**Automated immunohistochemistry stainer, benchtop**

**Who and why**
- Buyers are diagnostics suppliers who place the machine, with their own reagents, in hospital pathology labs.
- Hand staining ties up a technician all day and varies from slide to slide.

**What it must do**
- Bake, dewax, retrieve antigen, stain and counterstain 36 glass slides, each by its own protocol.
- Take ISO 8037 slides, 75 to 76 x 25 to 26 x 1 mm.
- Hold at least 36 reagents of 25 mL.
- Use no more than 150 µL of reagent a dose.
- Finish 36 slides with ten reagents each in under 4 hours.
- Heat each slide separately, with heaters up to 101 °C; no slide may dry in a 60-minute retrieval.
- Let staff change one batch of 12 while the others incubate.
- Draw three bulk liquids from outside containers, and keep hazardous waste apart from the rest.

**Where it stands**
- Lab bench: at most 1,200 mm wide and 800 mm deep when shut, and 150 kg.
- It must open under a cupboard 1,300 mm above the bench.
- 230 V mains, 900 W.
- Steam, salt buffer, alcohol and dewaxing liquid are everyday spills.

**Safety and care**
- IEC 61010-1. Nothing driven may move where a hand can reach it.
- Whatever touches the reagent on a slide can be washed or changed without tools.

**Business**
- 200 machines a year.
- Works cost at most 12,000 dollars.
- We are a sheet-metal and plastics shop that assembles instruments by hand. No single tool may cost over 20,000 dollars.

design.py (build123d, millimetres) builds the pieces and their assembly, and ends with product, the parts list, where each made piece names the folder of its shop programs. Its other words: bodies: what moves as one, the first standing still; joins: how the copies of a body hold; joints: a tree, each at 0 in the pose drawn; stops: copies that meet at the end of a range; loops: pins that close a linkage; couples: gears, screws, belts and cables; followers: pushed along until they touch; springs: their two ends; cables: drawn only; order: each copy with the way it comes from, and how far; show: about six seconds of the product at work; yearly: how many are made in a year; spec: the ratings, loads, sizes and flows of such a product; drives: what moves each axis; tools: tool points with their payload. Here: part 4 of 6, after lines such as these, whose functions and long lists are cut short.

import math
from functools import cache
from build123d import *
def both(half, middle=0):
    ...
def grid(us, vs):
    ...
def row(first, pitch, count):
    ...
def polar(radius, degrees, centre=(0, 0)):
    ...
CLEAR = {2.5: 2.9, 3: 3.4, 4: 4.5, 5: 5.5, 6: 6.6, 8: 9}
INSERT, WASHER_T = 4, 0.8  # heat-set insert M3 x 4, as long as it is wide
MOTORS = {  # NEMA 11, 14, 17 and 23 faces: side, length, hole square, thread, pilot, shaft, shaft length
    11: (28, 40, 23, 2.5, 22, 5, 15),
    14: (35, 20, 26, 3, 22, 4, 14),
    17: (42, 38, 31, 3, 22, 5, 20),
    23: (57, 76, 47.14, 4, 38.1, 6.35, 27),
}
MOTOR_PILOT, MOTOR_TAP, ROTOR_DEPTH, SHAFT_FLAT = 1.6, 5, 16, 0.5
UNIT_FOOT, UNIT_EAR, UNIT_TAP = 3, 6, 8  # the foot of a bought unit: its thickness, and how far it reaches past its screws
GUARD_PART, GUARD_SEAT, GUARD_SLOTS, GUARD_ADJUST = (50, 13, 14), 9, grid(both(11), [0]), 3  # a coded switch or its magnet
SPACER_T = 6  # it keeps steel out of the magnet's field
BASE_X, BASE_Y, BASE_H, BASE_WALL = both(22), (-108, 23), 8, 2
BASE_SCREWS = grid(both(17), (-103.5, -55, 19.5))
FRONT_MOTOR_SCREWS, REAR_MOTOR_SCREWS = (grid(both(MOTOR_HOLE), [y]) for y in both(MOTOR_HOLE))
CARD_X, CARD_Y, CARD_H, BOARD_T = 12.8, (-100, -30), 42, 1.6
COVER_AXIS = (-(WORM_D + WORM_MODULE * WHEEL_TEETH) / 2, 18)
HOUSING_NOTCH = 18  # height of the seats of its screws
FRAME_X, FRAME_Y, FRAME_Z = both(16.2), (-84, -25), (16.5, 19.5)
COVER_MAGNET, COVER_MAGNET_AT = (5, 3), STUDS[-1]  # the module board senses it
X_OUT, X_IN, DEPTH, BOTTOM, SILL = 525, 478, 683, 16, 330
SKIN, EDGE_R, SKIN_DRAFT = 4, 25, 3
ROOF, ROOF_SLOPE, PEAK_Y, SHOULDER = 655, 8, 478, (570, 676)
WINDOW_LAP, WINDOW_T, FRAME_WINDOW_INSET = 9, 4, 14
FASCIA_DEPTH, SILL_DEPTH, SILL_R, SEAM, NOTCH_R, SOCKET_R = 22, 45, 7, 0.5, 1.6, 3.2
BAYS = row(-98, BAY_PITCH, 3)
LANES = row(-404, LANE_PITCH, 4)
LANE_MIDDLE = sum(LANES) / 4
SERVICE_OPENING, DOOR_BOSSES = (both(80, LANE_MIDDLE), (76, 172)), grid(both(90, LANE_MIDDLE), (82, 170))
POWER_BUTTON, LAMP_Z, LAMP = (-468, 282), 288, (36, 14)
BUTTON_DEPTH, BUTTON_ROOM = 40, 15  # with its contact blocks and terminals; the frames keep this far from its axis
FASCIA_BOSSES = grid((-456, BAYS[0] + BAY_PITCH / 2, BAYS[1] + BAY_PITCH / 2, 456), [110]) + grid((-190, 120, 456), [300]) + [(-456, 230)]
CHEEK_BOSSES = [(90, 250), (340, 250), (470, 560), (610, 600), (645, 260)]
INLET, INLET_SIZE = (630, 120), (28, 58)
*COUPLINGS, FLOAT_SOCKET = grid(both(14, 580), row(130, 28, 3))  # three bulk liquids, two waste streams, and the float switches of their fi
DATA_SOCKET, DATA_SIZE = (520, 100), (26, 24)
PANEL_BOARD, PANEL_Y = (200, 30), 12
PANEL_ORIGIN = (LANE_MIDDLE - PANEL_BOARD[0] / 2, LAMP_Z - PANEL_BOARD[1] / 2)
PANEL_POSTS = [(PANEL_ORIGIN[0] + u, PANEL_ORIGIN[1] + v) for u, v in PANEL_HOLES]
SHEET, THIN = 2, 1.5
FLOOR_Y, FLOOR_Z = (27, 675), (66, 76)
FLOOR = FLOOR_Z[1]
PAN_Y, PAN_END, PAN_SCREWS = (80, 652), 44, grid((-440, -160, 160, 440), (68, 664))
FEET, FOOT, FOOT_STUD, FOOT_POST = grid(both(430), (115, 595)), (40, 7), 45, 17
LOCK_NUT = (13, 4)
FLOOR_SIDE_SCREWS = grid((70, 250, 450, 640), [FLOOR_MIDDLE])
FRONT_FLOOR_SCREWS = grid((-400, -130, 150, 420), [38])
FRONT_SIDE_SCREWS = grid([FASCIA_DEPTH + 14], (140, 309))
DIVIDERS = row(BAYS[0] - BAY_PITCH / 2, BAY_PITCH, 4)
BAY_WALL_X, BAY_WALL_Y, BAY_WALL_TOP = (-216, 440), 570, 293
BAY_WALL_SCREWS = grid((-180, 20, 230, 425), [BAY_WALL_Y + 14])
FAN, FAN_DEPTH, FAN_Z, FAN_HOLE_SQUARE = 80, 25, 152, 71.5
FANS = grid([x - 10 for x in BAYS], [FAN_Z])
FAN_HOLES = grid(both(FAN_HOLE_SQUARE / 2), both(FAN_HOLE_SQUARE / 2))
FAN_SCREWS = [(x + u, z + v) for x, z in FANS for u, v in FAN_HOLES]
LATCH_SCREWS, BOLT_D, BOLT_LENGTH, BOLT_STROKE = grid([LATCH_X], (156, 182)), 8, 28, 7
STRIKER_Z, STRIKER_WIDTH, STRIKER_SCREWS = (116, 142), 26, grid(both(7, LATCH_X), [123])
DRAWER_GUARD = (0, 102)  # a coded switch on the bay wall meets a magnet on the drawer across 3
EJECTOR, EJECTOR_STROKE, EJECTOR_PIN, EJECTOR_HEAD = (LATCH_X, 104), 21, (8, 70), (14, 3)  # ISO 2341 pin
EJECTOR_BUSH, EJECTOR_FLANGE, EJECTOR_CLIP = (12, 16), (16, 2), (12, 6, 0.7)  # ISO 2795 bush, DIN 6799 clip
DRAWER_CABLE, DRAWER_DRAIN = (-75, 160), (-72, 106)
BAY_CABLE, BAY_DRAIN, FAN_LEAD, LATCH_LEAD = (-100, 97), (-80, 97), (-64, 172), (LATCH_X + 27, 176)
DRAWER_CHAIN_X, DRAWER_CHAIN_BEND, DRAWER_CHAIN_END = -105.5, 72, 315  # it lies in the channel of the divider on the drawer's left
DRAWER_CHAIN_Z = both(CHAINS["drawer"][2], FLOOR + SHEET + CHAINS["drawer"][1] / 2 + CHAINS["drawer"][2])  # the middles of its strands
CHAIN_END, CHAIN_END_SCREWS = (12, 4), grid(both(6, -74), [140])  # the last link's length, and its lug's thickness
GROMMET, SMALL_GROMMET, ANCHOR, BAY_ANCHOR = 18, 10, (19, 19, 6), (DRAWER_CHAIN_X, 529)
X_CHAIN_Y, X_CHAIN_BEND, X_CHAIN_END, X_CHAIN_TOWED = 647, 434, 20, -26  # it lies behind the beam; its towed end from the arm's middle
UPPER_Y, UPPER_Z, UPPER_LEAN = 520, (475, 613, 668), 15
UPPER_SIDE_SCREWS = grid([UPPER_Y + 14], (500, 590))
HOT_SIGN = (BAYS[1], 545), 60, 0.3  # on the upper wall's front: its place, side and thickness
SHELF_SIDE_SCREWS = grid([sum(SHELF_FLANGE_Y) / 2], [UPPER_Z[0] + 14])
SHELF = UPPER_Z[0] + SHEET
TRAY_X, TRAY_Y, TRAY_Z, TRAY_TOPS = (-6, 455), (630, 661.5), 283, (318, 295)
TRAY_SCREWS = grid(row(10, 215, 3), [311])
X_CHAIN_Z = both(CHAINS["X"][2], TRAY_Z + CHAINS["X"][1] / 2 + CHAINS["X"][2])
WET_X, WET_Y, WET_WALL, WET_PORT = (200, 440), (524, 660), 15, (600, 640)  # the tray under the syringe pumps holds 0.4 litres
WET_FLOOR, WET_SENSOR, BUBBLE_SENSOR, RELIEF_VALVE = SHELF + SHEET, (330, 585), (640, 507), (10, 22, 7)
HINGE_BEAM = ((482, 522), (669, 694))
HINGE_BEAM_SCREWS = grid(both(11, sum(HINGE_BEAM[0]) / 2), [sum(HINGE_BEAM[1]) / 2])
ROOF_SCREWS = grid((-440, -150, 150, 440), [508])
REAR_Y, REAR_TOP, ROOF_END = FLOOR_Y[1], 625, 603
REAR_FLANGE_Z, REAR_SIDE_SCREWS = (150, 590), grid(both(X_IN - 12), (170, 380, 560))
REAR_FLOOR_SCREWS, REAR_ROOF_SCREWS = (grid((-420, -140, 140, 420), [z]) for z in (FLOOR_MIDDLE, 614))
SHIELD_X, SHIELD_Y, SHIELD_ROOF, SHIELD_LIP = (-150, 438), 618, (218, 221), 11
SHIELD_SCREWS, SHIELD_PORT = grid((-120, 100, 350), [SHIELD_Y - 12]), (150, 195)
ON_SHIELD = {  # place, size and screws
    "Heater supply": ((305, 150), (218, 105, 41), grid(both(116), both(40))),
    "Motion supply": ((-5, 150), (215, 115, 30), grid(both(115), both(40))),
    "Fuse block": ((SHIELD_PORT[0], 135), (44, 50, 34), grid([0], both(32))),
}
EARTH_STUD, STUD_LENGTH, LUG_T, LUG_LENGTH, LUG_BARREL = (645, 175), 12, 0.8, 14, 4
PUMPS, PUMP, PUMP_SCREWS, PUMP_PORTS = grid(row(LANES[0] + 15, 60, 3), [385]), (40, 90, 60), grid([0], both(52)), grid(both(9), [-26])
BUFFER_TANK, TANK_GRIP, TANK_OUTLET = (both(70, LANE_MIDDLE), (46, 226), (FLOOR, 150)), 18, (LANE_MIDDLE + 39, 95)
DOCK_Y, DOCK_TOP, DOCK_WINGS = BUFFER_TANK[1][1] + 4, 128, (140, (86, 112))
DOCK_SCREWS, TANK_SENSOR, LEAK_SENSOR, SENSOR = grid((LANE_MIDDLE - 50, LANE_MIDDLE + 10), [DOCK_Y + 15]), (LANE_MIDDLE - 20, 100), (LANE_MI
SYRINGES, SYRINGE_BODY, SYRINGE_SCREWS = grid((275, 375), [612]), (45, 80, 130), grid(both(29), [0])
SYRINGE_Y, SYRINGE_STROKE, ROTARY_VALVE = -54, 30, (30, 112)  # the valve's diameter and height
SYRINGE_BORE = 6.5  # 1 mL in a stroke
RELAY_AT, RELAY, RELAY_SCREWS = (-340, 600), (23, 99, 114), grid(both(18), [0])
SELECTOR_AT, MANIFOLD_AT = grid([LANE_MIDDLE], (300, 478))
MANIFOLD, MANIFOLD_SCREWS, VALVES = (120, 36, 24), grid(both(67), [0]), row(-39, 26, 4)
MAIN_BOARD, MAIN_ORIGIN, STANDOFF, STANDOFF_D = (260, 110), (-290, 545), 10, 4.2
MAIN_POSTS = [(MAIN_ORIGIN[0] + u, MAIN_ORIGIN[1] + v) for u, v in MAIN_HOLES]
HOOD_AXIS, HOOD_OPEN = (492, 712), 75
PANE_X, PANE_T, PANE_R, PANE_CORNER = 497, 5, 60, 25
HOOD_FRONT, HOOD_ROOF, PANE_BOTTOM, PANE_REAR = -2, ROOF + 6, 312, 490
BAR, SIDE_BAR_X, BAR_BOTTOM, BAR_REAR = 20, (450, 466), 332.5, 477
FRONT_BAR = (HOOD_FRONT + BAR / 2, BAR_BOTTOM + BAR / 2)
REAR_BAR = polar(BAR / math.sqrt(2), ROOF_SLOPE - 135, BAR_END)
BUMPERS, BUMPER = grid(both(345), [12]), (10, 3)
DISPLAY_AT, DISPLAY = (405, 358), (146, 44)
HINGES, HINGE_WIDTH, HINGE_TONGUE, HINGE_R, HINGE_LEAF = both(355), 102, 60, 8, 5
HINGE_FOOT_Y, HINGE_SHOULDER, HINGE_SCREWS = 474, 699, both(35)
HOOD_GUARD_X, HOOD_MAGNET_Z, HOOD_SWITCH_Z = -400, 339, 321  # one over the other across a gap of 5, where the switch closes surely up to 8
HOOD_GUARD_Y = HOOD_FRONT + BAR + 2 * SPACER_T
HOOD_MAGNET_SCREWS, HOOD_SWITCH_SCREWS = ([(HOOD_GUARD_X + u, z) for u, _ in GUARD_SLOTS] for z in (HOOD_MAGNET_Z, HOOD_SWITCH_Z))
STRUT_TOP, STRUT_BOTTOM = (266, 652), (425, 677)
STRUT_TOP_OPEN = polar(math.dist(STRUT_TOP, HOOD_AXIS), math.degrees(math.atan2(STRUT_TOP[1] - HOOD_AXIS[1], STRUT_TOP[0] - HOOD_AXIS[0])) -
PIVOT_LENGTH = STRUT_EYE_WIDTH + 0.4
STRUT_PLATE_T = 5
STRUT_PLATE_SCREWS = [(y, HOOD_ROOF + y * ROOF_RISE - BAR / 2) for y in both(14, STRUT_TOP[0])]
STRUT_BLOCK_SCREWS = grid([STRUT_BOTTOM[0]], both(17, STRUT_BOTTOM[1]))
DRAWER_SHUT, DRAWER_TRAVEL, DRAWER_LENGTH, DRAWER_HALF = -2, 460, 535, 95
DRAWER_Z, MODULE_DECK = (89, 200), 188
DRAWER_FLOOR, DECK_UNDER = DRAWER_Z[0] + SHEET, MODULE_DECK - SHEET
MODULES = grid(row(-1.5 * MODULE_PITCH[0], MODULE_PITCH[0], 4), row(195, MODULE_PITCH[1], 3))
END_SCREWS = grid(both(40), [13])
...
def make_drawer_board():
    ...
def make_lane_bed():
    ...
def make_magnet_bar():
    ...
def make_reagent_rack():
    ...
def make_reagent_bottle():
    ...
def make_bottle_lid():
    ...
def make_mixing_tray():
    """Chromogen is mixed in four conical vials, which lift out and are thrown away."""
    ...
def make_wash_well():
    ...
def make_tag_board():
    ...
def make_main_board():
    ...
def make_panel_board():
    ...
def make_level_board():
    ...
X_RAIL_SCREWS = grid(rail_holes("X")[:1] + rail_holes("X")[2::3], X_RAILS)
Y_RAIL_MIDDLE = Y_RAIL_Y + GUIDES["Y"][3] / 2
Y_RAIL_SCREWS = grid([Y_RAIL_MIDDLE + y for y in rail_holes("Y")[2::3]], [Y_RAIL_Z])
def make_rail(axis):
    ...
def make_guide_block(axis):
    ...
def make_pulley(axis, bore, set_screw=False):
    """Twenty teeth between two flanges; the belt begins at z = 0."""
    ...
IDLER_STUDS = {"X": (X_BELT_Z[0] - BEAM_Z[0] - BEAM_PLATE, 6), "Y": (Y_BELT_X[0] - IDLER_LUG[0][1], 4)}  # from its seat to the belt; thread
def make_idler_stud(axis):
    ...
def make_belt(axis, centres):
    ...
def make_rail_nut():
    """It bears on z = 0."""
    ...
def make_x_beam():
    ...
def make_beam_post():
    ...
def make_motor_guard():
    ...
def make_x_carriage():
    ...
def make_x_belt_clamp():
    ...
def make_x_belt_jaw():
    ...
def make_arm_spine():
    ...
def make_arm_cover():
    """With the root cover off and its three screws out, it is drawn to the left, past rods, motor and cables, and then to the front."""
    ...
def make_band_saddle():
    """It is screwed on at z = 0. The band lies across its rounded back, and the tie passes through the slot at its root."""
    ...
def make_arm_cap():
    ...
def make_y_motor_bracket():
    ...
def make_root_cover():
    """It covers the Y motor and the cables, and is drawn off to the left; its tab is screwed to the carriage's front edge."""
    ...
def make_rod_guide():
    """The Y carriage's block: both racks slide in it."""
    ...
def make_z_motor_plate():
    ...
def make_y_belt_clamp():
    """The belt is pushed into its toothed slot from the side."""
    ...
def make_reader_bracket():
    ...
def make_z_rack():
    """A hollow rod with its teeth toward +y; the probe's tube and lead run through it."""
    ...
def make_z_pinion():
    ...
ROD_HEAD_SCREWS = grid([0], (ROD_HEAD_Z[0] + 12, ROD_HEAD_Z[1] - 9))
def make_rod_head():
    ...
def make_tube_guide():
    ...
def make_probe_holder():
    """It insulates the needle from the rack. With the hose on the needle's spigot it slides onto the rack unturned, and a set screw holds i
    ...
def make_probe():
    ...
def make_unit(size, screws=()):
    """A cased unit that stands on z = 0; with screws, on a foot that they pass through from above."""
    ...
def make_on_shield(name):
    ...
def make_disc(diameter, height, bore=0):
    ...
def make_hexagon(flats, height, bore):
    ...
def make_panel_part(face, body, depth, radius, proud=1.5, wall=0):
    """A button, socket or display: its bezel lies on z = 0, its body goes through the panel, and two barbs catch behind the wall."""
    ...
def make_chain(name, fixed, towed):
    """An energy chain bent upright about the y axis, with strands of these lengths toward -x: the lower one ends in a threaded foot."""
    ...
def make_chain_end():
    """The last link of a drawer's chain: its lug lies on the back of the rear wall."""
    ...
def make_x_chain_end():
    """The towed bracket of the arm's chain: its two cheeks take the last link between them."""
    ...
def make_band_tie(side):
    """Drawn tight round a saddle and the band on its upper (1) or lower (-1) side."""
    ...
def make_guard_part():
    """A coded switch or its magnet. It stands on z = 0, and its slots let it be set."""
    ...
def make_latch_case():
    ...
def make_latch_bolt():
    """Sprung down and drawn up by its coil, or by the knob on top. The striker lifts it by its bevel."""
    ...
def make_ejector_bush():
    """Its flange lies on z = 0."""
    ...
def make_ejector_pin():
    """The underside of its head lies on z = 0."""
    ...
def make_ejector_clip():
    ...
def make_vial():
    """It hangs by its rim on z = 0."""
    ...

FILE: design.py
@cache
def make_mains_inlet():
    width, height = INLET_SIZE
    with BuildPart() as inlet:
        add(make_panel_part((width + 4, height + 4), (width - 0.1, height - 0.1), 30, SOCKET_R, 2, SKIN))
        pad("Z", (2, -14), outline([(-10, -24), (10, -24), (10, -13), (6, -8), (-6, -8), (-10, -13)]), CUT)  # IEC 60320 C14
        block(both(8), (8, 24), (2, 5), radius=1)  # rocker
    return inlet.part


@cache
def make_coupling():
    with BuildPart() as coupling:
        add(make_hexagon(17, 4, 4))
        boss("Z", (-18, 12), [(0, 0)], 12)
        drill("Z", (-18, 12), [(0, 0)], 4)
    return coupling.part


@cache
def make_float_socket():
    """IEC 61076-2-101, M12, coded A."""
    with BuildPart() as socket:
        add(make_hexagon(17, 4, 4))
        boss("Z", (-18, 10), [(0, 0)], 12)
        drill("Z", (10, 1), [(0, 0)], 8.5)
    return socket.part


@cache
def make_relief_valve():
    """Its thread lies under z = 0; it spills from its free end."""
    d, length, thread = RELIEF_VALVE
    with BuildPart() as valve:
        add(make_hexagon(d, length, 1.5))
        add(make_disc(6, thread, 1.5).moved(Pos(0, 0, -thread)))
    return valve.part


@cache
def make_bubble_sensor():
    """The feed hose is pressed into its groove."""
    length, width, height = SENSOR
    with BuildPart() as sensor:
        add(make_unit((length, width, height + 4)))
        pad("X", both(length / 2), oblongs([(0, height + 4)], 4.1, 12.1, 2.05), CUT)
    return sensor.part


@cache
def make_foot():
    """Turned by its hexagon, it levels the machine."""
    with BuildPart() as foot:
        boss("Z", (0, FOOT[1]), [(0, 0)], FOOT[0], draft=10)
        with BuildSketch(Plane.XY.offset(FOOT[1])):
            RegularPolygon(LOCK_NUT[0] / 2, 6, major_radius=False)
        extrude(amount=3)
        boss("Z", (0, FOOT_STUD), [(0, 0)], 8)
    return foot.part


FOOT_POST_H = FLOOR_Z[0] - BOTTOM - SHEET


@cache
def make_foot_post():
    with BuildPart() as post:
        add(make_hexagon(FOOT_POST, FOOT_POST_H, 8))
        boss("Z", (FOOT_POST_H - 10, FOOT_POST_H + 9), [(0, 0)], 8)
    return post.part


@cache
def make_fan():
    with BuildPart() as fan:
        block(both(FAN / 2), both(FAN / 2), (0, FAN_DEPTH), radius=4)
        drill("Z", (0, FAN_DEPTH), [(0, 0)], FAN - 4)
        drill("Z", (0, FAN_DEPTH), FAN_HOLES, CLEAR[4])
        boss("Z", (0, FAN_DEPTH - 2), [(0, 0)], 32)
        for turn in (0, 90):
            pad("Z", (0, 3), oblongs([(0, 0)], FAN - 2, 4, turn=turn))
        for turn in row(20, 360 / 7, 7):
            pad("Z", (8, 20), oblongs([polar(25, turn)], 23, 2, turn=turn + 15))
    return fan.part


@cache
def make_fan_guard():
    with BuildPart() as guard:
        with BuildSketch():
            for radius in (37, 30, 23):
                Circle(radius + 0.9)
                Circle(radius - 0.9, mode=CUT)
            Circle(14)
            for turn in both(45):
                Rectangle(FAN_HOLE_SQUARE * math.sqrt(2), 3, rotation=turn)
            with Locations(*FAN_HOLES):
                Circle(4.2)
                Circle(CLEAR[4] / 2, mode=CUT)
        extrude(amount=SHEET)
    return guard.part


@cache
def make_diaphragm_pump():
    width, length, height = PUMP
    with BuildPart() as pump:
        add(make_unit((width, length, 10), tuple(PUMP_SCREWS)))
        block(both(width / 2), (-length / 2, -8), (10, height), radius=3)
        boss("Y", (-8, length / 2), [(0, 29)], width - 3)
        boss("Z", (height, height + 10), PUMP_PORTS, 6)
    return pump.part


@cache
def make_buffer_tank():
    """It is drawn out by its grip and filled at the bench; its valved outlet plugs onto the dock."""
    x, (y0, y1), (low, top) = BUFFER_TANK
    with BuildPart() as tank:
        block(*BUFFER_TANK)
        fillet(tank.edges(), 10)
        boss("Z", (top, top + 12), [(LANE_MIDDLE, y0 + 35)], 40)
        block(both(40, LANE_MIDDLE), (y0 - TANK_GRIP, y0), (top - 26, top - 14), radius=4)
        block(both(34, LANE_MIDDLE), (y0 - TANK_GRIP + 4, y0), (top - 26, top - 14), CUT)
        block((x[0] + 3, x[1] - 3), (y0 + 3, y1 - 3), (low + 4, top - 4), CUT, radius=9)
        drill("Z", (top - 4, top + 12), [(LANE_MIDDLE, y0 + 35)], 6)
        boss("Y", (y1 - 14, y1), [TANK_OUTLET], 18)
        drill("Y", (y1 - 9, y1), [TANK_OUTLET], 12.1)
        drill("Y", (y1 - 14, y1), [TANK_OUTLET], 4)
    return tank.part


RELIEF_PORT = (-ROTARY_VALVE[0] / 2, RELIEF_VALVE[2] + 1 - ROTARY_VALVE[0] / 2)


@cache
def make_syringe_pump():
    """Drive, rotary valve and glass barrel; the plunger runs in the barrel."""
    width, depth, height = SYRINGE_BODY
    with BuildPart() as pump:
        add(make_unit(SYRINGE_BODY, tuple(SYRINGE_SCREWS)))
        boss("Y", (-depth / 2, SYRINGE_Y - 12), [(0, ROTARY_VALVE[1])], ROTARY_VALVE[0])
        drill("X", RELIEF_PORT, [(SYRINGE_Y, ROTARY_VALVE[1])], 6)  # M6 port, open to the barrel
        boss("Z", (height - 30, height - 76), [(0, SYRINGE_Y)], 12)
        drill("Z", (height - 40, height - 76), [(0, SYRINGE_Y)], SYRINGE_BORE + 0.1)
        block(both(5.05), (-depth / 2, -depth / 2 + 12), (8, 18 + SYRINGE_STROKE), CUT)
    return pump.part


@cache
def make_syringe_plunger():
    _, depth, height = SYRINGE_BODY
    with BuildPart() as plunger:
        block(both(5), (SYRINGE_Y - 5, -depth / 2 + 11.95), (8, 18))
        boss("Z", (18, height - 40 - SYRINGE_STROKE), [(0, SYRINGE_Y)], SYRINGE_BORE)
    return plunger.part


@cache
def make_valve_manifold():
    with BuildPart() as manifold:
        add(make_unit(MANIFOLD, tuple(MANIFOLD_SCREWS)))
        boss("Z", (MANIFOLD[2], MANIFOLD[2] + 36), grid(VALVES, [0]), 20)
    return manifold.part


@cache
def make_sensor(limits, axis, screws):
    with BuildPart() as sensor:
        block(*limits)
        drill(axis, limits["XYZ".index(axis)], screws, CLEAR[3])
    return sensor.part


@cache
def make_code_reader():
    with BuildPart() as reader:
        block(*READER, radius=4)
        drill("X", (READER[0][1], READER[0][1] - 6), READER_SCREWS, 3)
        drill("Z", (READER[2][0], READER[2][0] + 2), [(sum(READER[0]) / 2, sum(READER[1]) / 2)], 12)  # lens
    return reader.part


# ---------------------------------------------------------------- where everything stands
def facing(way, at, centres, frames=(Location(),)):
    """Places whose z points along way ("+X", "-Y", ...), in the plane at that coordinate, in each of the frames."""
    normal = Vector(WAY[way[1]]) * (1 if way[0] == "+" else -1)
    sideways = WAY["Y" if way[1] == "X" else "X"]
    return [frame * Location(Plane(across(way[1], at).from_local_coords(centre), sideways, normal)) for frame in frames for centre in centres]


def outward(at, centres, frames=(Location(),)):
    return facing("-X", -at, centres, frames) + facing("+X", at, centres, frames)


def inward(at, centres, frames=(Location(),)):
    return facing("+X", -at, centres, frames) + facing("-X", at, centres, frames)


def swung(axis, degrees):
    return Pos(0, *axis) * Rot(degrees, 0, 0) * Pos(0, -axis[0], -axis[1])


def within(frames, *places):
    return [frame * place for frame in frames for place in places]


HERE, ONE = [Location()], [(0, 0)]
DRAWERS = [Pos(x, DRAWER_SHUT - DRAWER_TRAVEL, 0) for x in BAYS]
FLAPS = within(DRAWERS, swung(FLAP_AXIS, -90))
STATIONS = within(DRAWERS, *[Pos(x, y, MODULE_DECK) for x, y in MODULES])
RACKS = [Pos(x, 0, LANE_FLOOR) for x in LANES]
HOOD = [swung(HOOD_AXIS, -HOOD_OPEN)]
HINGE_BAR = within(HOOD, Pos(0, *REAR_BAR) * Rot(ROOF_SLOPE, 0, 0))
CARRIAGE = [Pos(ARM_X, 0, 0)]
ARM = within(CARRIAGE, Pos(0, 0, CARRIAGE_Z[1]))
HEAD = within(ARM, Pos(0, HEAD_Y, 0))
Z_RODS = facing("+Z", 0, RODS, HEAD)
STRUT_X, STRUT_WAY = SIDE_BAR_X[1] - PIVOT_LENGTH / 2, Vector(0, STRUT_BOTTOM[0] - STRUT_TOP_OPEN[0], STRUT_BOTTOM[1] - STRUT_TOP_OPEN[1]).normalized()
STRUTS = [Location(Plane((x, *STRUT_TOP_OPEN), WAY["X"], STRUT_WAY)) for x in both(STRUT_X)]
BAY_FRAMES = [Pos(x, 0, 0) for x in BAYS]
FAN_FACE, OUTSIDE, MOTOR_FACE = BAY_WALL_Y - FAN_DEPTH, X_IN + SHEET, BASE_H - BASE_WALL
DOOR_BACK = SKIN - BUMPER[1]
REAR_WALLS = within(DRAWERS, Pos(0, DRAWER_LENGTH, 0) * Rot(0, 0, 180))
END_NUTS = facing("+Z", DRAWER_FLOOR + SHEET, END_SCREWS) + facing("-Z", DECK_UNDER - SHEET, END_SCREWS)
ON_FIN = Pos(0, FIN / 2, BOTTLE_Z[1]) * Rot(-RACK_DRAFT, 0, 0) * Pos(TAG_AT[0], 0, TAG_AT[1] - BOTTLE_Z[1])
SPRING_SEAT, OPEN_REAR = BAY_WALL_Y - EJECTOR_FLANGE[1], DRAWER_SHUT - DRAWER_TRAVEL + DRAWER_LENGTH
X_STRANDS = X_CHAIN_BEND - X_CHAIN_END, X_CHAIN_BEND - ARM_X - X_CHAIN_TOWED
DRAWER_STRANDS = DRAWER_CHAIN_END - DRAWER_CHAIN_BEND, OPEN_REAR - DRAWER_CHAIN_BEND
SADDLES = facing("-X", LEDGE_X[1], [ARM_SADDLE], ARM) + facing("+X", GUIDE_X[1], [HEAD_SADDLE], HEAD)

AT = {
    **dict.fromkeys(["Base plate", "Base pan", "Left side frame", "Right side frame", "Front frame", "Bay wall", "Upper wall", "Hinge beam", "Top cover", "Rear panel", "Cable duct", "Cable tray"], HERE),
    **dict.fromkeys(["Left cheek", "Right cheek", "Fascia", "Service door", "Coupling plate", "Lane bed", "Mixing tray", "Wash well", "Buffer tank", "X beam", "Motor guard", "X home switch"], HERE),
    **dict.fromkeys(["Supply shield", "Tank dock", "Magnet bar", "Wet tray", "Switch holder"], HERE),
    **dict.fromkeys(["Drawer pan", "Drawer front wall", "Module deck", "Drain trough", "Trough lid", "Drawer striker", "Chain end", "Flap hinge foot"], DRAWERS),
    **dict.fromkeys(["Drawer latch", "Latch bolt"], BAY_FRAMES),
    **dict.fromkeys(["Module base", "Heater plate", "Foil heater", "Glass slide", "Gear housing", "Gear cap", "Worm", "Cover frame", "Cover plate", "Cover seal", "Slide clip", "Drain tube"], STATIONS),
    **dict.fromkeys(["Cover motor", "Cover rotor"], facing("+Z", MOTOR_FACE, ONE, STATIONS)),
    **dict.fromkeys(["Worm wheel", "Cover shaft"], facing("+X", 0, [COVER_AXIS], STATIONS)),
    **dict.fromkeys(["X carriage", "X belt clamp", "X belt jaw", "X chain end"], CARRIAGE),
    **dict.fromkeys(["Arm spine", "Arm cover", "Arm cap", "Y motor bracket", "Root cover", "Y home switch"], ARM),
    **dict.fromkeys(["Rod guide", "Z motor plate", "Y belt clamp", "Reader bracket", "Code reader"], HEAD),
    **dict.fromkeys(["Z rack", "Rod head", "Tube guide", "Probe holder", "Probe"], Z_RODS),
    **dict.fromkeys(["Z motor", "Z rotor"], facing("+X", MOTOR_PLATE_X[0], PINIONS, HEAD)),
    **dict.fromkeys(["X motor", "X rotor"], facing("+Z", BEAM_Z[0], [(X_MOTOR, BEAM_MIDDLE)])),
    **dict.fromkeys(["X pulley", "X belt"], facing("+Z", X_BELT_Z[0], [(X_MOTOR, BEAM_MIDDLE)])),
    **dict.fromkeys(["X idler", "X idler stud"], facing("+Z", X_BELT_Z[0], [(X_IDLER, BEAM_MIDDLE)])),
    **dict.fromkeys(["Y motor", "Y rotor"], facing("+X", BRACKET_X, [(Y_MOTOR_Y, Y_PULLEY_Z)], ARM)),
    **dict.fromkeys(["Y idler", "Y idler stud", "Y belt"], facing("+X", Y_BELT_X[0], [(Y_IDLER_Y, Y_PULLEY_Z)], ARM)),
    **dict.fromkeys(["Reagent bottle", "Bottle lid"], facing("+Z", 0, grid([0], BOTTLES), RACKS)),
    **dict.fromkeys(["Syringe pump", "Syringe plunger"], facing("+Z", WET_FLOOR, SYRINGES)),
    **dict.fromkeys(["Strut tube", "Strut rod"], STRUTS),
    **{f"{side} drawer front": [place] for side, place in zip(("Left", "Middle", "Right"), DRAWERS)},
    **{f"{side} flap": [place] for side, place in zip(("Left", "Middle", "Right"), FLAPS)},
    **{name: facing("+Y", SHIELD_Y + SHEET, [at]) for name, (at, _, _) in ON_SHIELD.items()},
    "Side window": [Pos(x, 0, 0) for x in both(X_OUT - SKIN - WINDOW_T / 2)],
    "Cheek boss": inward(X_OUT - SKIN, CHEEK_BOSSES),
    "Fascia boss": facing("+Y", SKIN, FASCIA_BOSSES) + facing("+Y", DOOR_BACK, DOOR_BOSSES),
    "Door magnet": facing("-Y", FASCIA_DEPTH, DOOR_BOSSES),
    "Panel boss": facing("+Y", SKIN, PANEL_POSTS),
    "Panel board": facing("-Y", PANEL_Y + BOARD_T, [PANEL_ORIGIN]),
    "Lane lens": [Pos(x, 0, LAMP_Z) for x in LANES],
    "Power button": facing("-Y", 0, [POWER_BUTTON]),
    "Mains inlet": facing("+X", X_OUT, [INLET]),
    "Data socket": facing("-X", -X_OUT, [DATA_SOCKET]),
    "Fluid coupling": facing("-X", SKIN - X_OUT, COUPLINGS),
    "Float socket": facing("-X", SKIN - X_OUT, [FLOAT_SOCKET]),
    "Coupling nut": facing("+X", SKIN + SHEET - X_OUT, COUPLINGS + [FLOAT_SOCKET]),
    "Foot": facing("+Z", 0, FEET),
    "Foot nut": facing("+Z", BOTTOM - LOCK_NUT[1], FEET),
    "Foot post": facing("+Z", BOTTOM + SHEET, FEET),
    "Divider": [Pos(x, 0, 0) for x in DIVIDERS[:-1]],
    "Side deck": [Pos(DIVIDERS[-1], 0, 0)],
    "Fan": facing("-Y", BAY_WALL_Y, FANS),
    "Fan guard": facing("-Y", FAN_FACE, FANS),
    "Ejector bush": facing("-Y", BAY_WALL_Y, [EJECTOR], BAY_FRAMES),
    "Ejector spring": facing("-Y", SPRING_SEAT, [EJECTOR], BAY_FRAMES),
    "Ejector pin": facing("-Y", SPRING_SEAT - SPRING_LENGTH, [EJECTOR], BAY_FRAMES),
    "Ejector clip": facing("+Y", SPRING_SEAT + EJECTOR_BUSH[1], [EJECTOR], BAY_FRAMES),
    "Drawer chain": within(BAY_FRAMES, Pos(DRAWER_CHAIN_X, DRAWER_CHAIN_BEND, sum(DRAWER_CHAIN_Z) / 2) * Rot(0, 0, -90)),
    "X chain": [Pos(X_CHAIN_BEND, X_CHAIN_Y, sum(X_CHAIN_Z) / 2)],
    "Band saddle": SADDLES,
    "Arm band tie": SADDLES[:1],
    "Head band tie": SADDLES[1:],
    "Drawer switch": facing("-Y", BAY_WALL_Y - SPACER_T, [DRAWER_GUARD], BAY_FRAMES),
    "Drawer magnet": facing("+Y", DRAWER_LENGTH, [DRAWER_GUARD], DRAWERS),
    "Switch spacer": facing("-Y", BAY_WALL_Y, [DRAWER_GUARD], BAY_FRAMES) + [place for k in (2, 1) for place in facing("+Y", HOOD_GUARD_Y - k * SPACER_T, [(HOOD_GUARD_X, HOOD_MAGNET_Z)], HOOD)],
    "Drawer switch nut": facing("+Y", BAY_WALL_Y + SHEET, DRAWER_GUARD_SCREWS, BAY_FRAMES),
    "Hood switch nut": facing("-Y", FASCIA_DEPTH, HOOD_SWITCH_SCREWS),
    "Relief valve": facing("-X", RELIEF_PORT[0], [(SYRINGE_Y, ROTARY_VALVE[1])], facing("+Z", WET_FLOOR, SYRINGES)),
    "Bubble sensor": facing("+X", WET_X[0] + SHEET, [BUBBLE_SENSOR]),
    "Tray leak sensor": facing("+Z", WET_FLOOR, [WET_SENSOR]),
    "Grommet": facing("-Y", BAY_WALL_Y, [BAY_CABLE], BAY_FRAMES) + facing("+X", -X_IN, [DATA_SOCKET]) + facing("-Y", SHIELD_Y, [SHIELD_PORT]) + facing("-X", WET_X[0], [WET_PORT]),
    "Small grommet": facing("-Y", BAY_WALL_Y, [BAY_DRAIN, FAN_LEAD, LATCH_LEAD], BAY_FRAMES),
    "Cable anchor": facing("+Z", FLOOR, [BAY_ANCHOR], BAY_FRAMES),
    "Divider nut": facing("+Z", FLOOR + SHEET, DIVIDER_FEET),
    "Fan nut": facing("+Y", BAY_WALL_Y + SHEET, FAN_SCREWS),
    "Front frame nut": inward(X_IN - SHEET, FRONT_SIDE_SCREWS),
    "Upper wall nut": inward(X_IN - SHEET, UPPER_SIDE_SCREWS + SHELF_SIDE_SCREWS),
    "Side frame nut": facing("-Y", REAR_Y - SHEET, sorted(REAR_SIDE_SCREWS)),
    "Rear panel nut": facing("-Y", REAR_Y, REAR_ROOF_SCREWS),
    "Supply nut": facing("-Y", SHIELD_Y, SUPPLY_FEET),
    "Shelf nut": facing("-Z", UPPER_Z[0], SHELF_FEET),
    "Side bond washer": outward(OUTSIDE, FLOOR_SIDE_SCREWS),
    "Front bond washer": facing("-Z", FLOOR_Z[0] - SHEET, FRONT_FLOOR_SCREWS),
    "Rear bond washer": facing("+Y", REAR_Y + SHEET, REAR_FLOOR_SCREWS),
    "Pan bond washer": facing("-Z", FLOOR_Z[0] - SHEET, PAN_SCREWS),
    "Wall bond washer": facing("+Z", FLOOR + SHEET, BAY_WALL_SCREWS + SHIELD_SCREWS),
    "Top bond washer": facing("+Y", REAR_Y + SHEET + THIN, REAR_ROOF_SCREWS),
    "Upper bond washer": outward(OUTSIDE, UPPER_SIDE_SCREWS + SHELF_SIDE_SCREWS),
    "Hot sign": facing("-Y", UPPER_Y, [HOT_SIGN[0]]),
    "Earth stud": facing("-X", OUTSIDE, [EARTH_STUD]),
    "Earth lock washer": facing("-X", X_IN, [EARTH_STUD]),
    "Earth lug": facing("-X", X_IN - WASHER_T, [EARTH_STUD]),
    "Earth nut": facing("-X", X_IN - WASHER_T - LUG_T, [EARTH_STUD]),
    "Safety relay": facing("+Z", SHELF, [RELAY_AT]),
    "Dock coupling": facing("-Y", DOCK_Y, [TANK_OUTLET]),
    "Dock nut": facing("+Y", DOCK_Y + SHEET, [TANK_OUTLET]),
    "Tank sensor": facing("+Y", DOCK_Y + SHEET, [TANK_SENSOR]),
    "Leak sensor": facing("+Z", FLOOR, [LEAK_SENSOR]),
    "Selector manifold": facing("+Z", FLOOR, [SELECTOR_AT]),
    "Diaphragm pump": facing("+Z", FLOOR, PUMPS),
    "Valve manifold": facing("+Z", FLOOR, [MANIFOLD_AT]),
    "Main board": facing("+Z", UPPER_Z[0] + STANDOFF, [MAIN_ORIGIN]),
    "Main standoff": facing("+Z", UPPER_Z[0], MAIN_POSTS),
    "Hood switch": facing("+Y", HOOD_GUARD_Y, [(HOOD_GUARD_X, HOOD_SWITCH_Z)]),
    "Hood pane": HOOD,
    "Hood side bar": within(HOOD, *[Pos(x, 0, 0) for x in both(sum(SIDE_BAR_X) / 2)]),
    "Hood front bar": within(HOOD, Pos(0, *FRONT_BAR)),
    "Hood rear bar": HINGE_BAR,
    "Hood bumper": facing("-Z", BAR_BOTTOM, BUMPERS, HOOD),
    "Hood magnet": facing("+Y", HOOD_GUARD_Y, [(HOOD_GUARD_X, HOOD_MAGNET_Z)], HOOD),
    "Time display": facing("-Y", HOOD_FRONT - PANE_T, [DISPLAY_AT], HOOD),
    "Hinge foot": [Pos(x, 0, 0) for x in HINGES],
    "Hinge leaf": within(HINGE_BAR, *[Pos(x, 0, 0) for x in HINGES]),
    "Strut plate": within(HOOD, *[Pos(x, 0, 0) for x in both(SIDE_BAR_X[1] + STRUT_PLATE_T / 2)]),
    "Strut block": [Pos(x, 0, 0) for x in both((X_IN + SIDE_BAR_X[1]) / 2)],
    "Upper strut pivot": inward(SIDE_BAR_X[1], [STRUT_TOP], HOOD),
    "Lower strut pivot": inward(SIDE_BAR_X[1], [STRUT_BOTTOM]),
    "Runner channel": facing("+Z", 0, grid(RUNNERS, [0]), BAY_FRAMES),
    "Runner bar": facing("+Z", 0, grid(RUNNERS, [0]), DRAWERS),
    "Drawer rear wall": REAR_WALLS,
    "Front wall nut": within(DRAWERS, *END_NUTS),
    "Rear wall nut": within(REAR_WALLS, *END_NUTS, *facing("+Y", SHEET, [(-x, z) for x, z in CHAIN_END_SCREWS + DRAWER_GUARD_SCREWS])),

    "Front insert": facing("+Y", 0, FRONT_SCREWS, DRAWERS),
    "Flap insert": facing("+Y", 0, FLAP_SCREWS, FLAPS),
    "Trough standoff": facing("+Z", DRAWER_Z[0], TROUGH_POSTS, DRAWERS),
    "Trough sensor": facing("+Z", TROUGH_RIM + TROUGH_LID, [TROUGH_SENSOR], DRAWERS),
    "Cover magnet": facing("+Z", FRAME_Z[0], [COVER_MAGNET_AT], STATIONS),
    "Drawer grommet": facing("+Y", DRAWER_LENGTH, [DRAWER_CABLE], DRAWERS),
    "Drain grommet": facing("+Y", DRAWER_LENGTH, [DRAWER_DRAIN], DRAWERS),
    "Drawer button": facing("-Y", -FRONT_T, [DRAWER_BUTTON], DRAWERS),
    "Drawer board": facing("+Z", DRAWER_Z[0] + STANDOFF, [DRAWER_BOARD_ORIGIN], DRAWERS),
    "Drawer standoff": facing("+Z", DRAWER_Z[0], DRAWER_POSTS, DRAWERS),
    "Flap hinge leaf": FLAPS,
    "Module board": within(STATIONS, Location(Plane((CARD_X + BOARD_T / 2, CARD_Y[1], MOTOR_FACE - CARD_H), (0, -1, 0), (-1, 0, 0)))),
    "Bed pillar": facing("+Z", FLOOR, PILLARS),
    "Tag board": [Pos(*TAG_ORIGIN, BED_Z[0]) * Rot(0, 180, 0)],
    "Reagent rack": RACKS,
    "Bottle tag": within(facing("+Z", 0, grid([0], BOTTLES), RACKS), ON_FIN),
    "Rack magnet": facing("+Y", RACK_Y[1] - RACK_MAGNET[1], [(0, MAGNET_Z)], RACKS),
    "Lane magnet": facing("+Y", STOP_Y[0], grid(LANES, [LANE_FLOOR + MAGNET_Z])),
    "Mixing vial": facing("+Z", MIXER[2][1] - MIXER_WELL[2], VIALS),
    "Beam post": [Pos(x, 0, 0) for x in POSTS],
    "X rail": facing("+Z", BEAM_Z[1], grid([0], X_RAILS)),
    "X rail nut": facing("-Z", BEAM_Z[1] - T_WALL, X_RAIL_SCREWS),
    "X block": facing("+Z", BEAM_Z[1], X_BLOCKS, CARRIAGE),
    "X buffer": inward(X_IN, [(BEAM_MIDDLE, sum(CARRIAGE_Z) / 2)]),
    "Arm dowel": facing("+Z", SPINE_T - DOWEL[1], DOWELS, ARM),
    "Y stop pin": facing("+Z", 0, [Y_STOP], ARM),
    "Y rail": facing("-X", SPINE_FACE, [(Y_RAIL_MIDDLE, Y_RAIL_Z)], ARM),
    "Y block": facing("-X", SPINE_FACE, [(ROD_PITCH / 2, Y_RAIL_Z)], HEAD),
    "Y pulley": facing("+X", Y_BELT_X[0], [(Y_MOTOR_Y, Y_PULLEY_Z)], ARM),
    "Y bracket washer": facing("+Z", SPINE_T + BRACKET_T, BRACKET_SCREWS, ARM),
    "Z pinion": facing("+X", ROD_X, PINIONS, HEAD),
    "Head grommet": facing("-X", MOTOR_PLATE_X[0], [HEAD_PORT], HEAD),
    "Tube bush": facing("-X", -TUBE_GUIDE_REACH, [(0, TUBE_GUIDE_Z)], Z_RODS),
    "Level board": facing("+X", ROD_HEAD / 2, [LEVEL_ORIGIN], Z_RODS),
    "Z plunger": facing("-X", ROD_X - ROD_D / 2, Z_PLUNGERS, HEAD),
    "Z home switch": facing("-X", ROD_X - ROD_D / 2 - Z_SENSOR_GAP, Z_SENSORS, HEAD),
}


def pulley_screw(axis, motor):
    """Its tip bears on the flat of the motor's shaft."""
    size, length = PULLEY_SCREWS[axis]
    return f"ISO4026 M{size}x{length}", facing("+X", MOTORS[motor][5] / 2 - SHAFT_FLAT + length, [(0, BELTS[axis][3] / 2)], AT[f"{axis} pulley"])


# Screws on the gantry, the drawers and the hood go in with thread locker.
SCREWS = {
    "Pan screw": ("ISO7380 M5x12", facing("-Z", FLOOR_Z[0] - SHEET - WASHER_T, PAN_SCREWS)),
    "Divider screw": ("ISO4762 M4x14", facing("-Z", FLOOR_Z[0], DIVIDER_FEET)),
    "Runner floor screw": ("ISO10642 M4x12", facing("+Z", FLOOR + RUNNER_END, RUNNER_FEET)),
    "Drawer chain screw": ("ISO4762 M3x16", facing("-Z", FLOOR_Z[0], DRAWER_CHAIN_FEET)),
    "Chain end screw": ("ISO7380 M3x8", facing("+Y", DRAWER_LENGTH + CHAIN_END[1], CHAIN_END_SCREWS, DRAWERS)),
    "X chain screw": ("ISO7380 M3x6", facing("-Z", TRAY_Z - THIN, X_CHAIN_FEET)),
    "Tow screw": ("ISO4762 M3x16", facing("+Z", CARRIAGE_Z[1], TOW_SCREWS, CARRIAGE)),
    "Unit screw": ("ISO4762 M4x12", facing("+Z", FLOOR + UNIT_FOOT, UNIT_FEET)),
    "Dock screw": ("ISO7380 M4x10", facing("+Z", FLOOR + SHEET, DOCK_SCREWS)),
    "Supply screw": ("ISO7380 M4x8", facing("+Y", SHIELD_Y + SHEET + UNIT_FOOT, SUPPLY_FEET)),
    "Pillar screw": ("ISO4762 M5x20", facing("-Z", FLOOR_Z[0], PILLARS)),
    "Bed screw": ("ISO4762 M5x16", facing("+Z", LANE_FLOOR - 5.5, PILLARS)),
    "Station screw": ("ISO4762 M4x25", facing("-Z", BED_Z[0], STATION_SCREWS)),
    "Magnet bar screw": ("ISO4762 M3x25", facing("-Z", BED_Z[0], STOP_SCREWS)),
    "Tag board screw": ("ISO7380 M3x8", facing("-Z", BED_Z[0] - BOARD_T, TAG_SCREWS)),
    "Post foot screw": ("ISO4762 M5x16", facing("+Z", FLOOR + POST_T, POST_FEET)),
    "Post head screw": ("ISO4762 M5x12", facing("-Z", BEAM_Z[0] - POST_T, POST_FEET)),
    "Front frame screw": ("ISO7380 M4x10", facing("-Z", FLOOR_Z[0] - SHEET - WASHER_T, FRONT_FLOOR_SCREWS)),
    "Wall foot screw": ("ISO7380 M4x12", facing("+Z", FLOOR + SHEET + WASHER_T, BAY_WALL_SCREWS + SHIELD_SCREWS)),
    "Side frame screw": ("ISO7380 M5x12", outward(OUTSIDE + WASHER_T, FLOOR_SIDE_SCREWS)),
    "Hinge beam screw": ("ISO7380 M5x12", outward(OUTSIDE, HINGE_BEAM_SCREWS)),
    "Cross wall screw": ("ISO7380 M4x6", outward(OUTSIDE, FRONT_SIDE_SCREWS)),
    "Upper wall screw": ("ISO7380 M4x8", outward(OUTSIDE + WASHER_T, UPPER_SIDE_SCREWS + SHELF_SIDE_SCREWS)),
    "Strut block screw": ("ISO7380 M4x12", outward(OUTSIDE, STRUT_BLOCK_SCREWS)),
    "Cheek screw": ("ISO7380 M4x12", inward(X_IN, CHEEK_BOSSES)),
    "Fascia screw": ("ISO7380 M4x12", facing("+Y", FASCIA_DEPTH + SHEET, FASCIA_BOSSES)),
    "Panel board screw": ("ISO7380 M3x8", facing("+Y", PANEL_Y + BOARD_T, PANEL_POSTS)),
    "Rear panel screw": ("ISO7380 M4x10", facing("+Y", REAR_Y + SHEET + WASHER_T, REAR_FLOOR_SCREWS)),
    "Rear side screw": ("ISO7380 M4x8", facing("+Y", REAR_Y + SHEET, REAR_SIDE_SCREWS)),
    "Tray screw": ("ISO7380 M3x6", facing("+Y", TRAY_Y[0] + THIN, TRAY_SCREWS)),
    "Top cover screw": ("ISO7380 M4x10", facing("+Z", HINGE_BEAM[1][1] + THIN, ROOF_SCREWS)),
    "Top cover rear screw": ("ISO7380 M4x8", facing("+Y", REAR_Y + SHEET + THIN + WASHER_T, REAR_ROOF_SCREWS)),
    "Fan screw": ("ISO7380 M4x35", facing("-Y", FAN_FACE - SHEET, FAN_SCREWS)),
    "Latch screw": ("ISO7380 M4x8", facing("+Y", BAY_WALL_Y + SHEET, LATCH_SCREWS, BAY_FRAMES)),
    "Shelf screw": ("ISO7380 M4x8", facing("+Z", SHELF + UNIT_FOOT, RELAY_FEET)),
    "Syringe pump screw": ("ISO7380 M4x10", facing("+Z", WET_FLOOR + UNIT_FOOT, SYRINGE_FEET)),
    "Main board screw": ("ISO7380 M3x6", facing("+Z", UPPER_Z[0] + STANDOFF + BOARD_T, MAIN_POSTS)),
    "Hood bar screw": ("ISO4762 M6x30", outward(SIDE_BAR_X[1], [FRONT_BAR, REAR_BAR], HOOD)),
    "Hood magnet screw": ("ISO4762 M3x30", facing("+Z", GUARD_SEAT, GUARD_SLOTS, AT["Hood magnet"])),
    "Hood switch screw": ("ISO4762 M3x20", facing("+Z", GUARD_SEAT, GUARD_SLOTS, AT["Hood switch"])),
    "Drawer switch screw": ("ISO4762 M3x20", facing("+Z", GUARD_SEAT, GUARD_SLOTS, AT["Drawer switch"])),
    "Drawer magnet screw": ("ISO4762 M3x14", facing("+Z", GUARD_SEAT, GUARD_SLOTS, AT["Drawer magnet"])),
    "Strut plate screw": ("ISO7380 M4x16", outward(SIDE_BAR_X[1] + STRUT_PLATE_T, STRUT_PLATE_SCREWS, HOOD)),
    "Hinge foot screw": ("ISO7380 M5x16", facing("-Y", HINGE_FOOT_Y, grid(HINGE_SCREWS, [sum(HINGE_BEAM[1]) / 2]), AT["Hinge foot"])),
    "Hinge leaf screw": ("ISO7380 M5x16", facing("-Z", -BAR / 2 - HINGE_LEAF, grid(HINGE_SCREWS, [0]), AT["Hinge leaf"])),
    "Runner screw": ("ISO7380 M4x8", facing("+Z", DRAWER_FLOOR, grid(RUNNERS, RUNNER_DRAWER_SCREWS), DRAWERS)),
    "End wall screw": ("ISO7380 M3x6", facing("-Z", DRAWER_Z[0], END_WALL_SCREWS, DRAWERS)),
    "Deck screw": ("ISO7380 M3x6", facing("+Z", MODULE_DECK, END_WALL_SCREWS[2:], DRAWERS)),
    "Flap hinge screw": ("ISO7380 M3x8", facing("+Z", MODULE_DECK + FLAP_LEAF, END_SCREWS, DRAWERS)),
    "Flap screw": ("ISO7380 M3x6", facing("+Y", FLAP_LEAF, FLAP_SCREWS, FLAPS)),
    "Drawer front screw": ("ISO7380 M3x6", facing("+Y", SHEET, FRONT_SCREWS, DRAWERS)),
    "Rear wall screw": ("ISO7380 M3x6", facing("-Y", DRAWER_LENGTH - SHEET, STRIKER_SCREWS, DRAWERS)),
    "Trough screw": ("ISO7380 M3x8", facing("+Z", TROUGH_RIM + TROUGH_LID, TROUGH_POSTS, DRAWERS)),
    "Drawer board screw": ("ISO7380 M3x6", facing("+Z", DRAWER_Z[0] + STANDOFF + BOARD_T, DRAWER_POSTS, DRAWERS)),
    "Module screw": ("ISO7380 M2.5x10", facing("+Z", BASE_H, BASE_SCREWS, STATIONS)),
    "Cover motor screw": ("ISO4762 M2.5x6", facing("+Z", BASE_H, FRONT_MOTOR_SCREWS, STATIONS)),
    "Housing screw": ("ISO4762 M2.5x16", facing("+Z", HOUSING_NOTCH, REAR_MOTOR_SCREWS, STATIONS)),
    "X rail screw": ("ISO4762 M3x10", facing("+Z", BEAM_Z[1] + GUIDES["X"][1] - RAIL_SEAT, X_RAIL_SCREWS)),
    "X motor screw": ("ISO4762 M4x10", facing("+Z", BEAM_Z[0] + BEAM_PLATE, X_MOTOR_SCREWS)),
    "Guard screw": ("ISO7380 M3x6", facing("-Y", BEAM_Y[0] - THIN, GUARD_SCREWS)),
    "X switch screw": ("ISO4762 M3x12", facing("+Y", X_SENSOR[1][1], X_SENSOR_SCREWS)),
    "X block screw": ("ISO4762 M3x10", facing("+Z", CARRIAGE_Z[1] - 5, X_BLOCK_SCREWS, CARRIAGE)),
    "X clamp screw": ("ISO4762 M4x16", facing("+Z", CARRIAGE_Z[1] - 5, X_CLAMP_SCREWS, CARRIAGE)),
    "X jaw screw": ("ISO4762 M3x12", facing("+Y", X_STRAND[1] + X_JAW_T, X_JAW_SCREWS, CARRIAGE)),
    "Root cover screw": ("ISO7380 M3x10", facing("-Y", ROOT_TAB[1][0], ROOT_SCREWS, ARM)),
    "Arm saddle screw": ("ISO4762 M3x8", facing("+Z", SADDLE_SEAT, ONE, SADDLES[:1])),
    "Head saddle screw": ("ISO4762 M3x12", facing("+Z", SADDLE_SEAT, ONE, SADDLES[1:])),
    "Spine screw": ("ISO4762 M5x16", facing("+Z", SPINE_T, SPINE_SCREWS, ARM)),
    "Y rail screw": ("ISO4762 M3x8", facing("-X", SPINE_FACE - GUIDES["Y"][1] + RAIL_SEAT, Y_RAIL_SCREWS, ARM)),
    "Y switch screw": ("ISO4762 M3x12", facing("-X", Y_SENSOR[0][0], Y_SENSOR_SCREWS, ARM)),
    "Arm cover screw": ("ISO7380 M3x6", facing("-X", -ARM_HALF, ARM_SIDE_SCREWS, ARM)),
    "Arm cap screw": ("ISO7380 M3x10", facing("-Y", ARM_Y[0] - CAP_T, ARM_CAP_SCREWS, ARM)),
    "Y bracket screw": ("ISO4762 M4x10", facing("+Z", SPINE_T + BRACKET_T + BRACKET_WASHER[1], BRACKET_SCREWS, ARM)),
    "Y motor screw": ("ISO4762 M3x6", facing("+X", BRACKET_X + BRACKET_T, Y_MOTOR_SCREWS, ARM)),
    "Z motor screw": ("ISO10642 M3x6", facing("+X", MOTOR_PLATE_X[1], Z_MOTOR_SCREWS, HEAD)),
    "Rod guide screw": ("ISO4762 M3x20", facing("-X", MOTOR_PLATE_X[0], GUIDE_SCREWS, HEAD)),
    "Y clamp screw": ("ISO4762 M3x16", facing("-X", Y_BELT_X[0], Y_CLAMP_SCREWS, HEAD)),
    "Reader foot screw": ("ISO4762 M3x8", facing("-Z", GUIDE_Z[0] - SHEET, READER_FOOT_SCREWS, HEAD)),
    "Reader screw": ("ISO7380 M3x6", facing("+X", READER[0][1] + SHEET, READER_SCREWS, HEAD)),
    "X pulley screw": pulley_screw("X", 23),
    "Y pulley screw": pulley_screw("Y", 17),
    "Rod head screw": ("ISO4026 M3x6", facing("-X", -ROD_HEAD / 2, ROD_HEAD_SCREWS, Z_RODS)),
    "Holder screw": ("ISO4026 M3x3", facing("-X", -ROD_FLAT[0] - 3, [(0, HOLDER_SCREW_Z)], Z_RODS)),
    "Level board screw": ("ISO7380 M3x6", facing("+X", ROD_HEAD / 2 + BOARD_T, LEVEL_SCREWS, Z_RODS)),
}
AT.update({name: places for name, (_, places) in SCREWS.items()})


def placed(name, piece=None):
    return [place * (piece or make_screw(SCREWS[name][0])) for place in AT[name]]


if __name__ == "__main__":
    assembly = Compound(children=[
        *placed("Base plate", make_base_plate()),  # Base plate
        *placed("Base pan", make_base_pan()),  # Base pan
        *placed("Left side frame", make_left_side_frame()),  # Left side frame
        *placed("Right side frame", make_right_side_frame()),  # Right side frame
        *placed("Front frame", make_front_frame()),  # Front frame
        *placed("Divider", make_divider()),  # Divider
        *placed("Side deck", make_side_deck()),  # Side deck
        *placed("Bay wall", make_bay_wall()),  # Bay wall
        *placed("Supply shield", make_supply_shield()),  # Supply shield
        *placed("Tank dock", make_tank_dock()),  # Tank dock
        *placed("Upper wall", make_upper_wall()),  # Upper wall
        *placed("Hinge beam", make_hinge_beam()),  # Hinge beam
        *placed("Top cover", make_top_cover()),  # Top cover
        *placed("Rear panel", make_rear_panel()),  # Rear panel
        *placed("Cable duct", make_cable_duct()),  # Cable duct
        *placed("Cable tray", make_cable_tray()),  # Cable tray
        *placed("Wet tray", make_wet_tray()),  # Wet tray
        *placed("Switch holder", make_switch_holder()),  # Switch holder
        *placed("Switch spacer", make_switch_spacer()),  # Switch spacer
        *placed("Left cheek", make_left_cheek()),  # Left cheek
        *placed("Right cheek", make_right_cheek()),  # Right cheek
        *placed("Fascia", make_fascia()),  # Fascia
        *placed("Side window", make_side_window()),  # Side window
        *placed("Cheek boss", make_cheek_boss()),  # Cheek boss
        *placed("Fascia boss", make_fascia_boss()),  # Fascia boss
        *placed("Panel boss", make_panel_boss()),  # Panel boss
        *placed("Service door", make_service_door()),  # Service door
        *placed("Lane lens", make_lane_lens()),  # Lane lens
        *placed("Coupling plate", make_coupling_plate()),  # Coupling plate
        *placed("Panel board", make_panel_board()),  # Panel board
        *placed("Main board", make_main_board()),  # Main board
        *placed("Hood pane", make_hood_pane()),  # Hood pane
        *placed("Hood side bar", make_hood_side_bar()),  # Hood side bar
        *placed("Hood front bar", make_hood_front_bar()),  # Hood front bar
        *placed("Hood rear bar", make_hood_rear_bar()),  # Hood rear bar
        *placed("Strut plate", make_strut_plate()),  # Strut plate
        *placed("Strut block", make_strut_block()),  # Strut block
        *placed("Drawer pan", make_drawer_pan()),  # Drawer pan
        *placed("Drawer front wall", make_drawer_front_wall()),  # Drawer front wall
        *placed("Drawer rear wall", make_drawer_rear_wall()),  # Drawer rear wall
        *placed("Module deck", make_module_deck()),  # Module deck
        *placed("Drain trough", make_drain_trough()),  # Drain trough
        *placed("Trough lid", make_trough_lid()),  # Trough lid
        *placed("Drawer striker", make_drawer_striker()),  # Drawer striker
        *placed("Ejector spring", make_ejector_spring()),  # Ejector spring
        *placed("Drawer board", make_drawer_board()),  # Drawer board
        *placed("Left drawer front", make_left_drawer_front()),  # Left drawer front
        *placed("Middle drawer front", make_middle_drawer_front()),  # Middle drawer front
        *placed("Right drawer front", make_right_drawer_front()),  # Right drawer front
        *placed("Left flap", make_left_flap()),  # Left flap
        *placed("Middle flap", make_middle_flap()),  # Middle flap
        *placed("Right flap", make_right_flap()),  # Right flap
        *placed("Module base", make_module_base()),  # Module base
        *placed("Heater plate", make_heater_plate()),  # Heater plate
        *placed("Slide clip", make_slide_clip()),  # Slide clip
        *placed("Drain tube", make_drain_tube()),  # Drain tube
        *placed("Gear housing", make_gear_housing()),  # Gear housing
        *placed("Gear cap", make_gear_cap()),  # Gear cap
        *placed("Worm", make_worm()),  # Worm
        *placed("Worm wheel", make_worm_wheel()),  # Worm wheel
        *placed("Cover shaft", make_cover_shaft()),  # Cover shaft
        *placed("Cover frame", make_cover_frame()),  # Cover frame
        *placed("Cover plate", make_cover_plate()),  # Cover plate
        *placed("Cover seal", make_cover_seal()),  # Cover seal
        *placed("Module board", make_module_board()),  # Module board
        *placed("Lane bed", make_lane_bed()),  # Lane bed
        *placed("Magnet bar", make_magnet_bar()),  # Magnet bar
        *placed("Reagent rack", make_reagent_rack()),  # Reagent rack
        *placed("Reagent bottle", make_reagent_bottle()),  # Reagent bottle
        *placed("Bottle lid", make_bottle_lid()),  # Bottle lid
        *placed("Mixing tray", make_mixing_tray()),  # Mixing tray
        *placed("Wash well", make_wash_well()),  # Wash well
        *placed("Tag board", make_tag_board()),  # Tag board
        *placed("X beam", make_x_beam()),  # X beam
        *placed("Beam post", make_beam_post()),  # Beam post
        *placed("Motor guard", make_motor_guard()),  # Motor guard
        *placed("X carriage", make_x_carriage()),  # X carriage
        *placed("X belt clamp", make_x_belt_clamp()),  # X belt clamp
        *placed("X belt jaw", make_x_belt_jaw()),  # X belt jaw
        *placed("Arm spine", make_arm_spine()),  # Arm spine
        *placed("Arm cover", make_arm_cover()),  # Arm cover
        *placed("Arm cap", make_arm_cap()),  # Arm cap
        *placed("Y motor bracket", make_y_motor_bracket()),  # Y motor bracket
        *placed("Root cover", make_root_cover()),  # Root cover
        *placed("Band saddle", make_band_saddle()),  # Band saddle
        *placed("Rod guide", make_rod_guide()),  # Rod guide
        *placed("Z motor plate", make_z_motor_plate()),  # Z motor plate
        *placed("Y belt clamp", make_y_belt_clamp()),  # Y belt clamp
        *placed("Reader bracket", make_reader_bracket()),  # Reader bracket
        *placed("Z rack", make_z_rack()),  # Z rack
        *placed("Z pinion", make_z_pinion()),  # Z pinion

        *placed("Rod head", make_rod_head()),  # Rod head
        *placed("Tube guide", make_tube_guide()),  # Tube guide
        *placed("Probe holder", make_probe_holder()),  # Probe holder
        *placed("Level board", make_level_board()),  # Level board
        *placed("Foil heater", make_foil_heater()),  # Foil heater
        *placed("Glass slide", make_glass_slide()),  # Glass slide
        *placed("Cover motor", make_motor_case(11, double_shaft=True)),  # Cover motor
        *placed("Cover rotor", make_motor_shaft(11, double_shaft=True)),  # Cover rotor
        *placed("X motor", make_motor_case(23)),  # X motor
        *placed("X rotor", make_motor_shaft(23, True)),  # X rotor
        *placed("Y motor", make_motor_case(17)),  # Y motor
        *placed("Y rotor", make_motor_shaft(17, True)),  # Y rotor
        *placed("Z motor", make_motor_case(14)),  # Z motor
        *placed("Z rotor", make_motor_shaft(14)),  # Z rotor
        *placed("X rail", make_rail("X")),  # X rail
        *placed("X rail nut", make_rail_nut()),  # X rail nut
        *placed("X block", make_guide_block("X")),  # X block
        *placed("Y rail", make_rail("Y")),  # Y rail
        *placed("Y block", make_guide_block("Y")),  # Y block
        *placed("X pulley", make_pulley("X", MOTORS[23][5] + 0.02, True)),  # X pulley
        *placed("Y pulley", make_pulley("Y", MOTORS[17][5] + 0.02, True)),  # Y pulley
        *placed("X idler", make_pulley("X", IDLER_STUDS["X"][1] + 0.05)),  # X idler
        *placed("X idler stud", make_idler_stud("X")),  # X idler stud
        *placed("Y idler", make_pulley("Y", IDLER_STUDS["Y"][1] + 0.05)),  # Y idler
        *placed("Y idler stud", make_idler_stud("Y")),  # Y idler stud
        *placed("X belt", make_belt("X", X_IDLER - X_MOTOR)),  # X belt
        *placed("Y belt", make_belt("Y", Y_MOTOR_Y - Y_IDLER_Y)),  # Y belt
        *placed("X home switch", make_sensor(X_SENSOR, "Y", tuple(X_SENSOR_SCREWS))),  # X home switch
        *placed("Y home switch", make_sensor(Y_SENSOR, "X", tuple(Y_SENSOR_SCREWS))),  # Y home switch
        *placed("X buffer", make_disc(*BUMPER)),  # X buffer
        *placed("Hood bumper", make_disc(*BUMPER)),  # Hood bumper
        *placed("Probe", make_probe()),  # Probe
        *placed("Code reader", make_code_reader()),  # Code reader
        *placed("Hinge foot", make_hinge_foot()),  # Hinge foot
        *placed("Hinge leaf", make_hinge_leaf()),  # Hinge leaf
        *placed("Strut tube", make_strut_tube()),  # Strut tube
        *placed("Strut rod", make_strut_rod()),  # Strut rod
        *placed("Upper strut pivot", make_shoulder_screw()),  # Upper strut pivot
        *placed("Lower strut pivot", make_shoulder_screw()),  # Lower strut pivot
        *placed("Hood magnet", make_guard_part()),  # Hood magnet
        *placed("Hood switch", make_guard_part()),  # Hood switch
        *placed("Drawer magnet", make_guard_part()),  # Drawer magnet
        *placed("Drawer switch", make_guard_part()),  # Drawer switch
        *placed("Time display", make_panel_part(DISPLAY, (DISPLAY[0] - 6.2, DISPLAY[1] - 6.2), PANE_T, 6)),  # Time display
        *placed("Flap hinge foot", make_flap_hinge_foot()),  # Flap hinge foot
        *placed("Flap hinge leaf", make_flap_hinge_leaf()),  # Flap hinge leaf
        *placed("Runner channel", make_runner_channel()),  # Runner channel
        *placed("Runner bar", make_runner_bar()),  # Runner bar
        *placed("Drawer latch", make_latch_case()),  # Drawer latch
        *placed("Latch bolt", make_latch_bolt()),  # Latch bolt
        *placed("Ejector bush", make_ejector_bush()),  # Ejector bush
        *placed("Ejector pin", make_ejector_pin()),  # Ejector pin
        *placed("Ejector clip", make_ejector_clip()),  # Ejector clip
        *placed("X chain", make_chain("X", *X_STRANDS)),  # X chain
        *placed("Drawer chain", make_chain("drawer", *DRAWER_STRANDS)),  # Drawer chain
        *placed("Chain end", make_chain_end()),  # Chain end
        *placed("X chain end", make_x_chain_end()),  # X chain end
        *placed("Arm band tie", make_band_tie(-1)),  # Arm band tie
        *placed("Head band tie", make_band_tie(1)),  # Head band tie
        *placed("Drawer button", make_panel_part(DRAWER_BUTTON_SIZE, (DRAWER_BUTTON_SIZE[0] - 4.1, DRAWER_BUTTON_SIZE[1] - 4.1), 14, 10, 1, FRONT_T)),  # Drawer button
        *placed("Power button", make_panel_part((38, 38), (21.9, 21.9), BUTTON_DEPTH, 19, 1.5, SKIN)),  # Power button
        *placed("Mains inlet", make_mains_inlet()),  # Mains inlet
        *placed("Data socket", make_panel_part((DATA_SIZE[0] + 4, DATA_SIZE[1] + 4), (DATA_SIZE[0] - 0.1, DATA_SIZE[1] - 0.1), 28, SOCKET_R, 1.5, SKIN)),  # Data socket
        *placed("Fluid coupling", make_coupling()),  # Fluid coupling
        *placed("Float socket", make_float_socket()),  # Float socket
        *placed("Coupling nut", make_hexagon(18, 6, 12)),  # Coupling nut
        *placed("Dock coupling", make_coupling()),  # Dock coupling
        *placed("Dock nut", make_hexagon(18, 6, 12)),  # Dock nut
        *placed("Foot", make_foot()),  # Foot
        *placed("Foot nut", make_hexagon(*LOCK_NUT, 8)),  # Foot nut
        *placed("Foot post", make_foot_post()),  # Foot post
        *placed("Door magnet", make_disc(*BUMPER)),  # Door magnet
        *placed("Fan", make_fan()),  # Fan
        *placed("Fan guard", make_fan_guard()),  # Fan guard
        *placed("Heater supply", make_on_shield("Heater supply")),  # Heater supply
        *placed("Motion supply", make_on_shield("Motion supply")),  # Motion supply
        *placed("Fuse block", make_on_shield("Fuse block")),  # Fuse block
        *placed("Safety relay", make_unit(RELAY, tuple(RELAY_SCREWS))),  # Safety relay
        *placed("Diaphragm pump", make_diaphragm_pump()),  # Diaphragm pump
        *placed("Valve manifold", make_valve_manifold()),  # Valve manifold
        *placed("Selector manifold", make_valve_manifold()),  # Selector manifold
        *placed("Syringe pump", make_syringe_pump()),  # Syringe pump
        *placed("Syringe plunger", make_syringe_plunger()),  # Syringe plunger
        *placed("Buffer tank", make_buffer_tank()),  # Buffer tank
        *placed("Tank sensor", make_unit(SENSOR)),  # Tank sensor
        *placed("Trough sensor", make_unit(SENSOR)),  # Trough sensor
        *placed("Leak sensor", make_unit(SENSOR)),  # Leak sensor
        *placed("Tray leak sensor", make_unit(SENSOR)),  # Tray leak sensor
        *placed("Bubble sensor", make_bubble_sensor()),  # Bubble sensor
        *placed("Relief valve", make_relief_valve()),  # Relief valve
        *placed("Mixing vial", make_vial()),  # Mixing vial
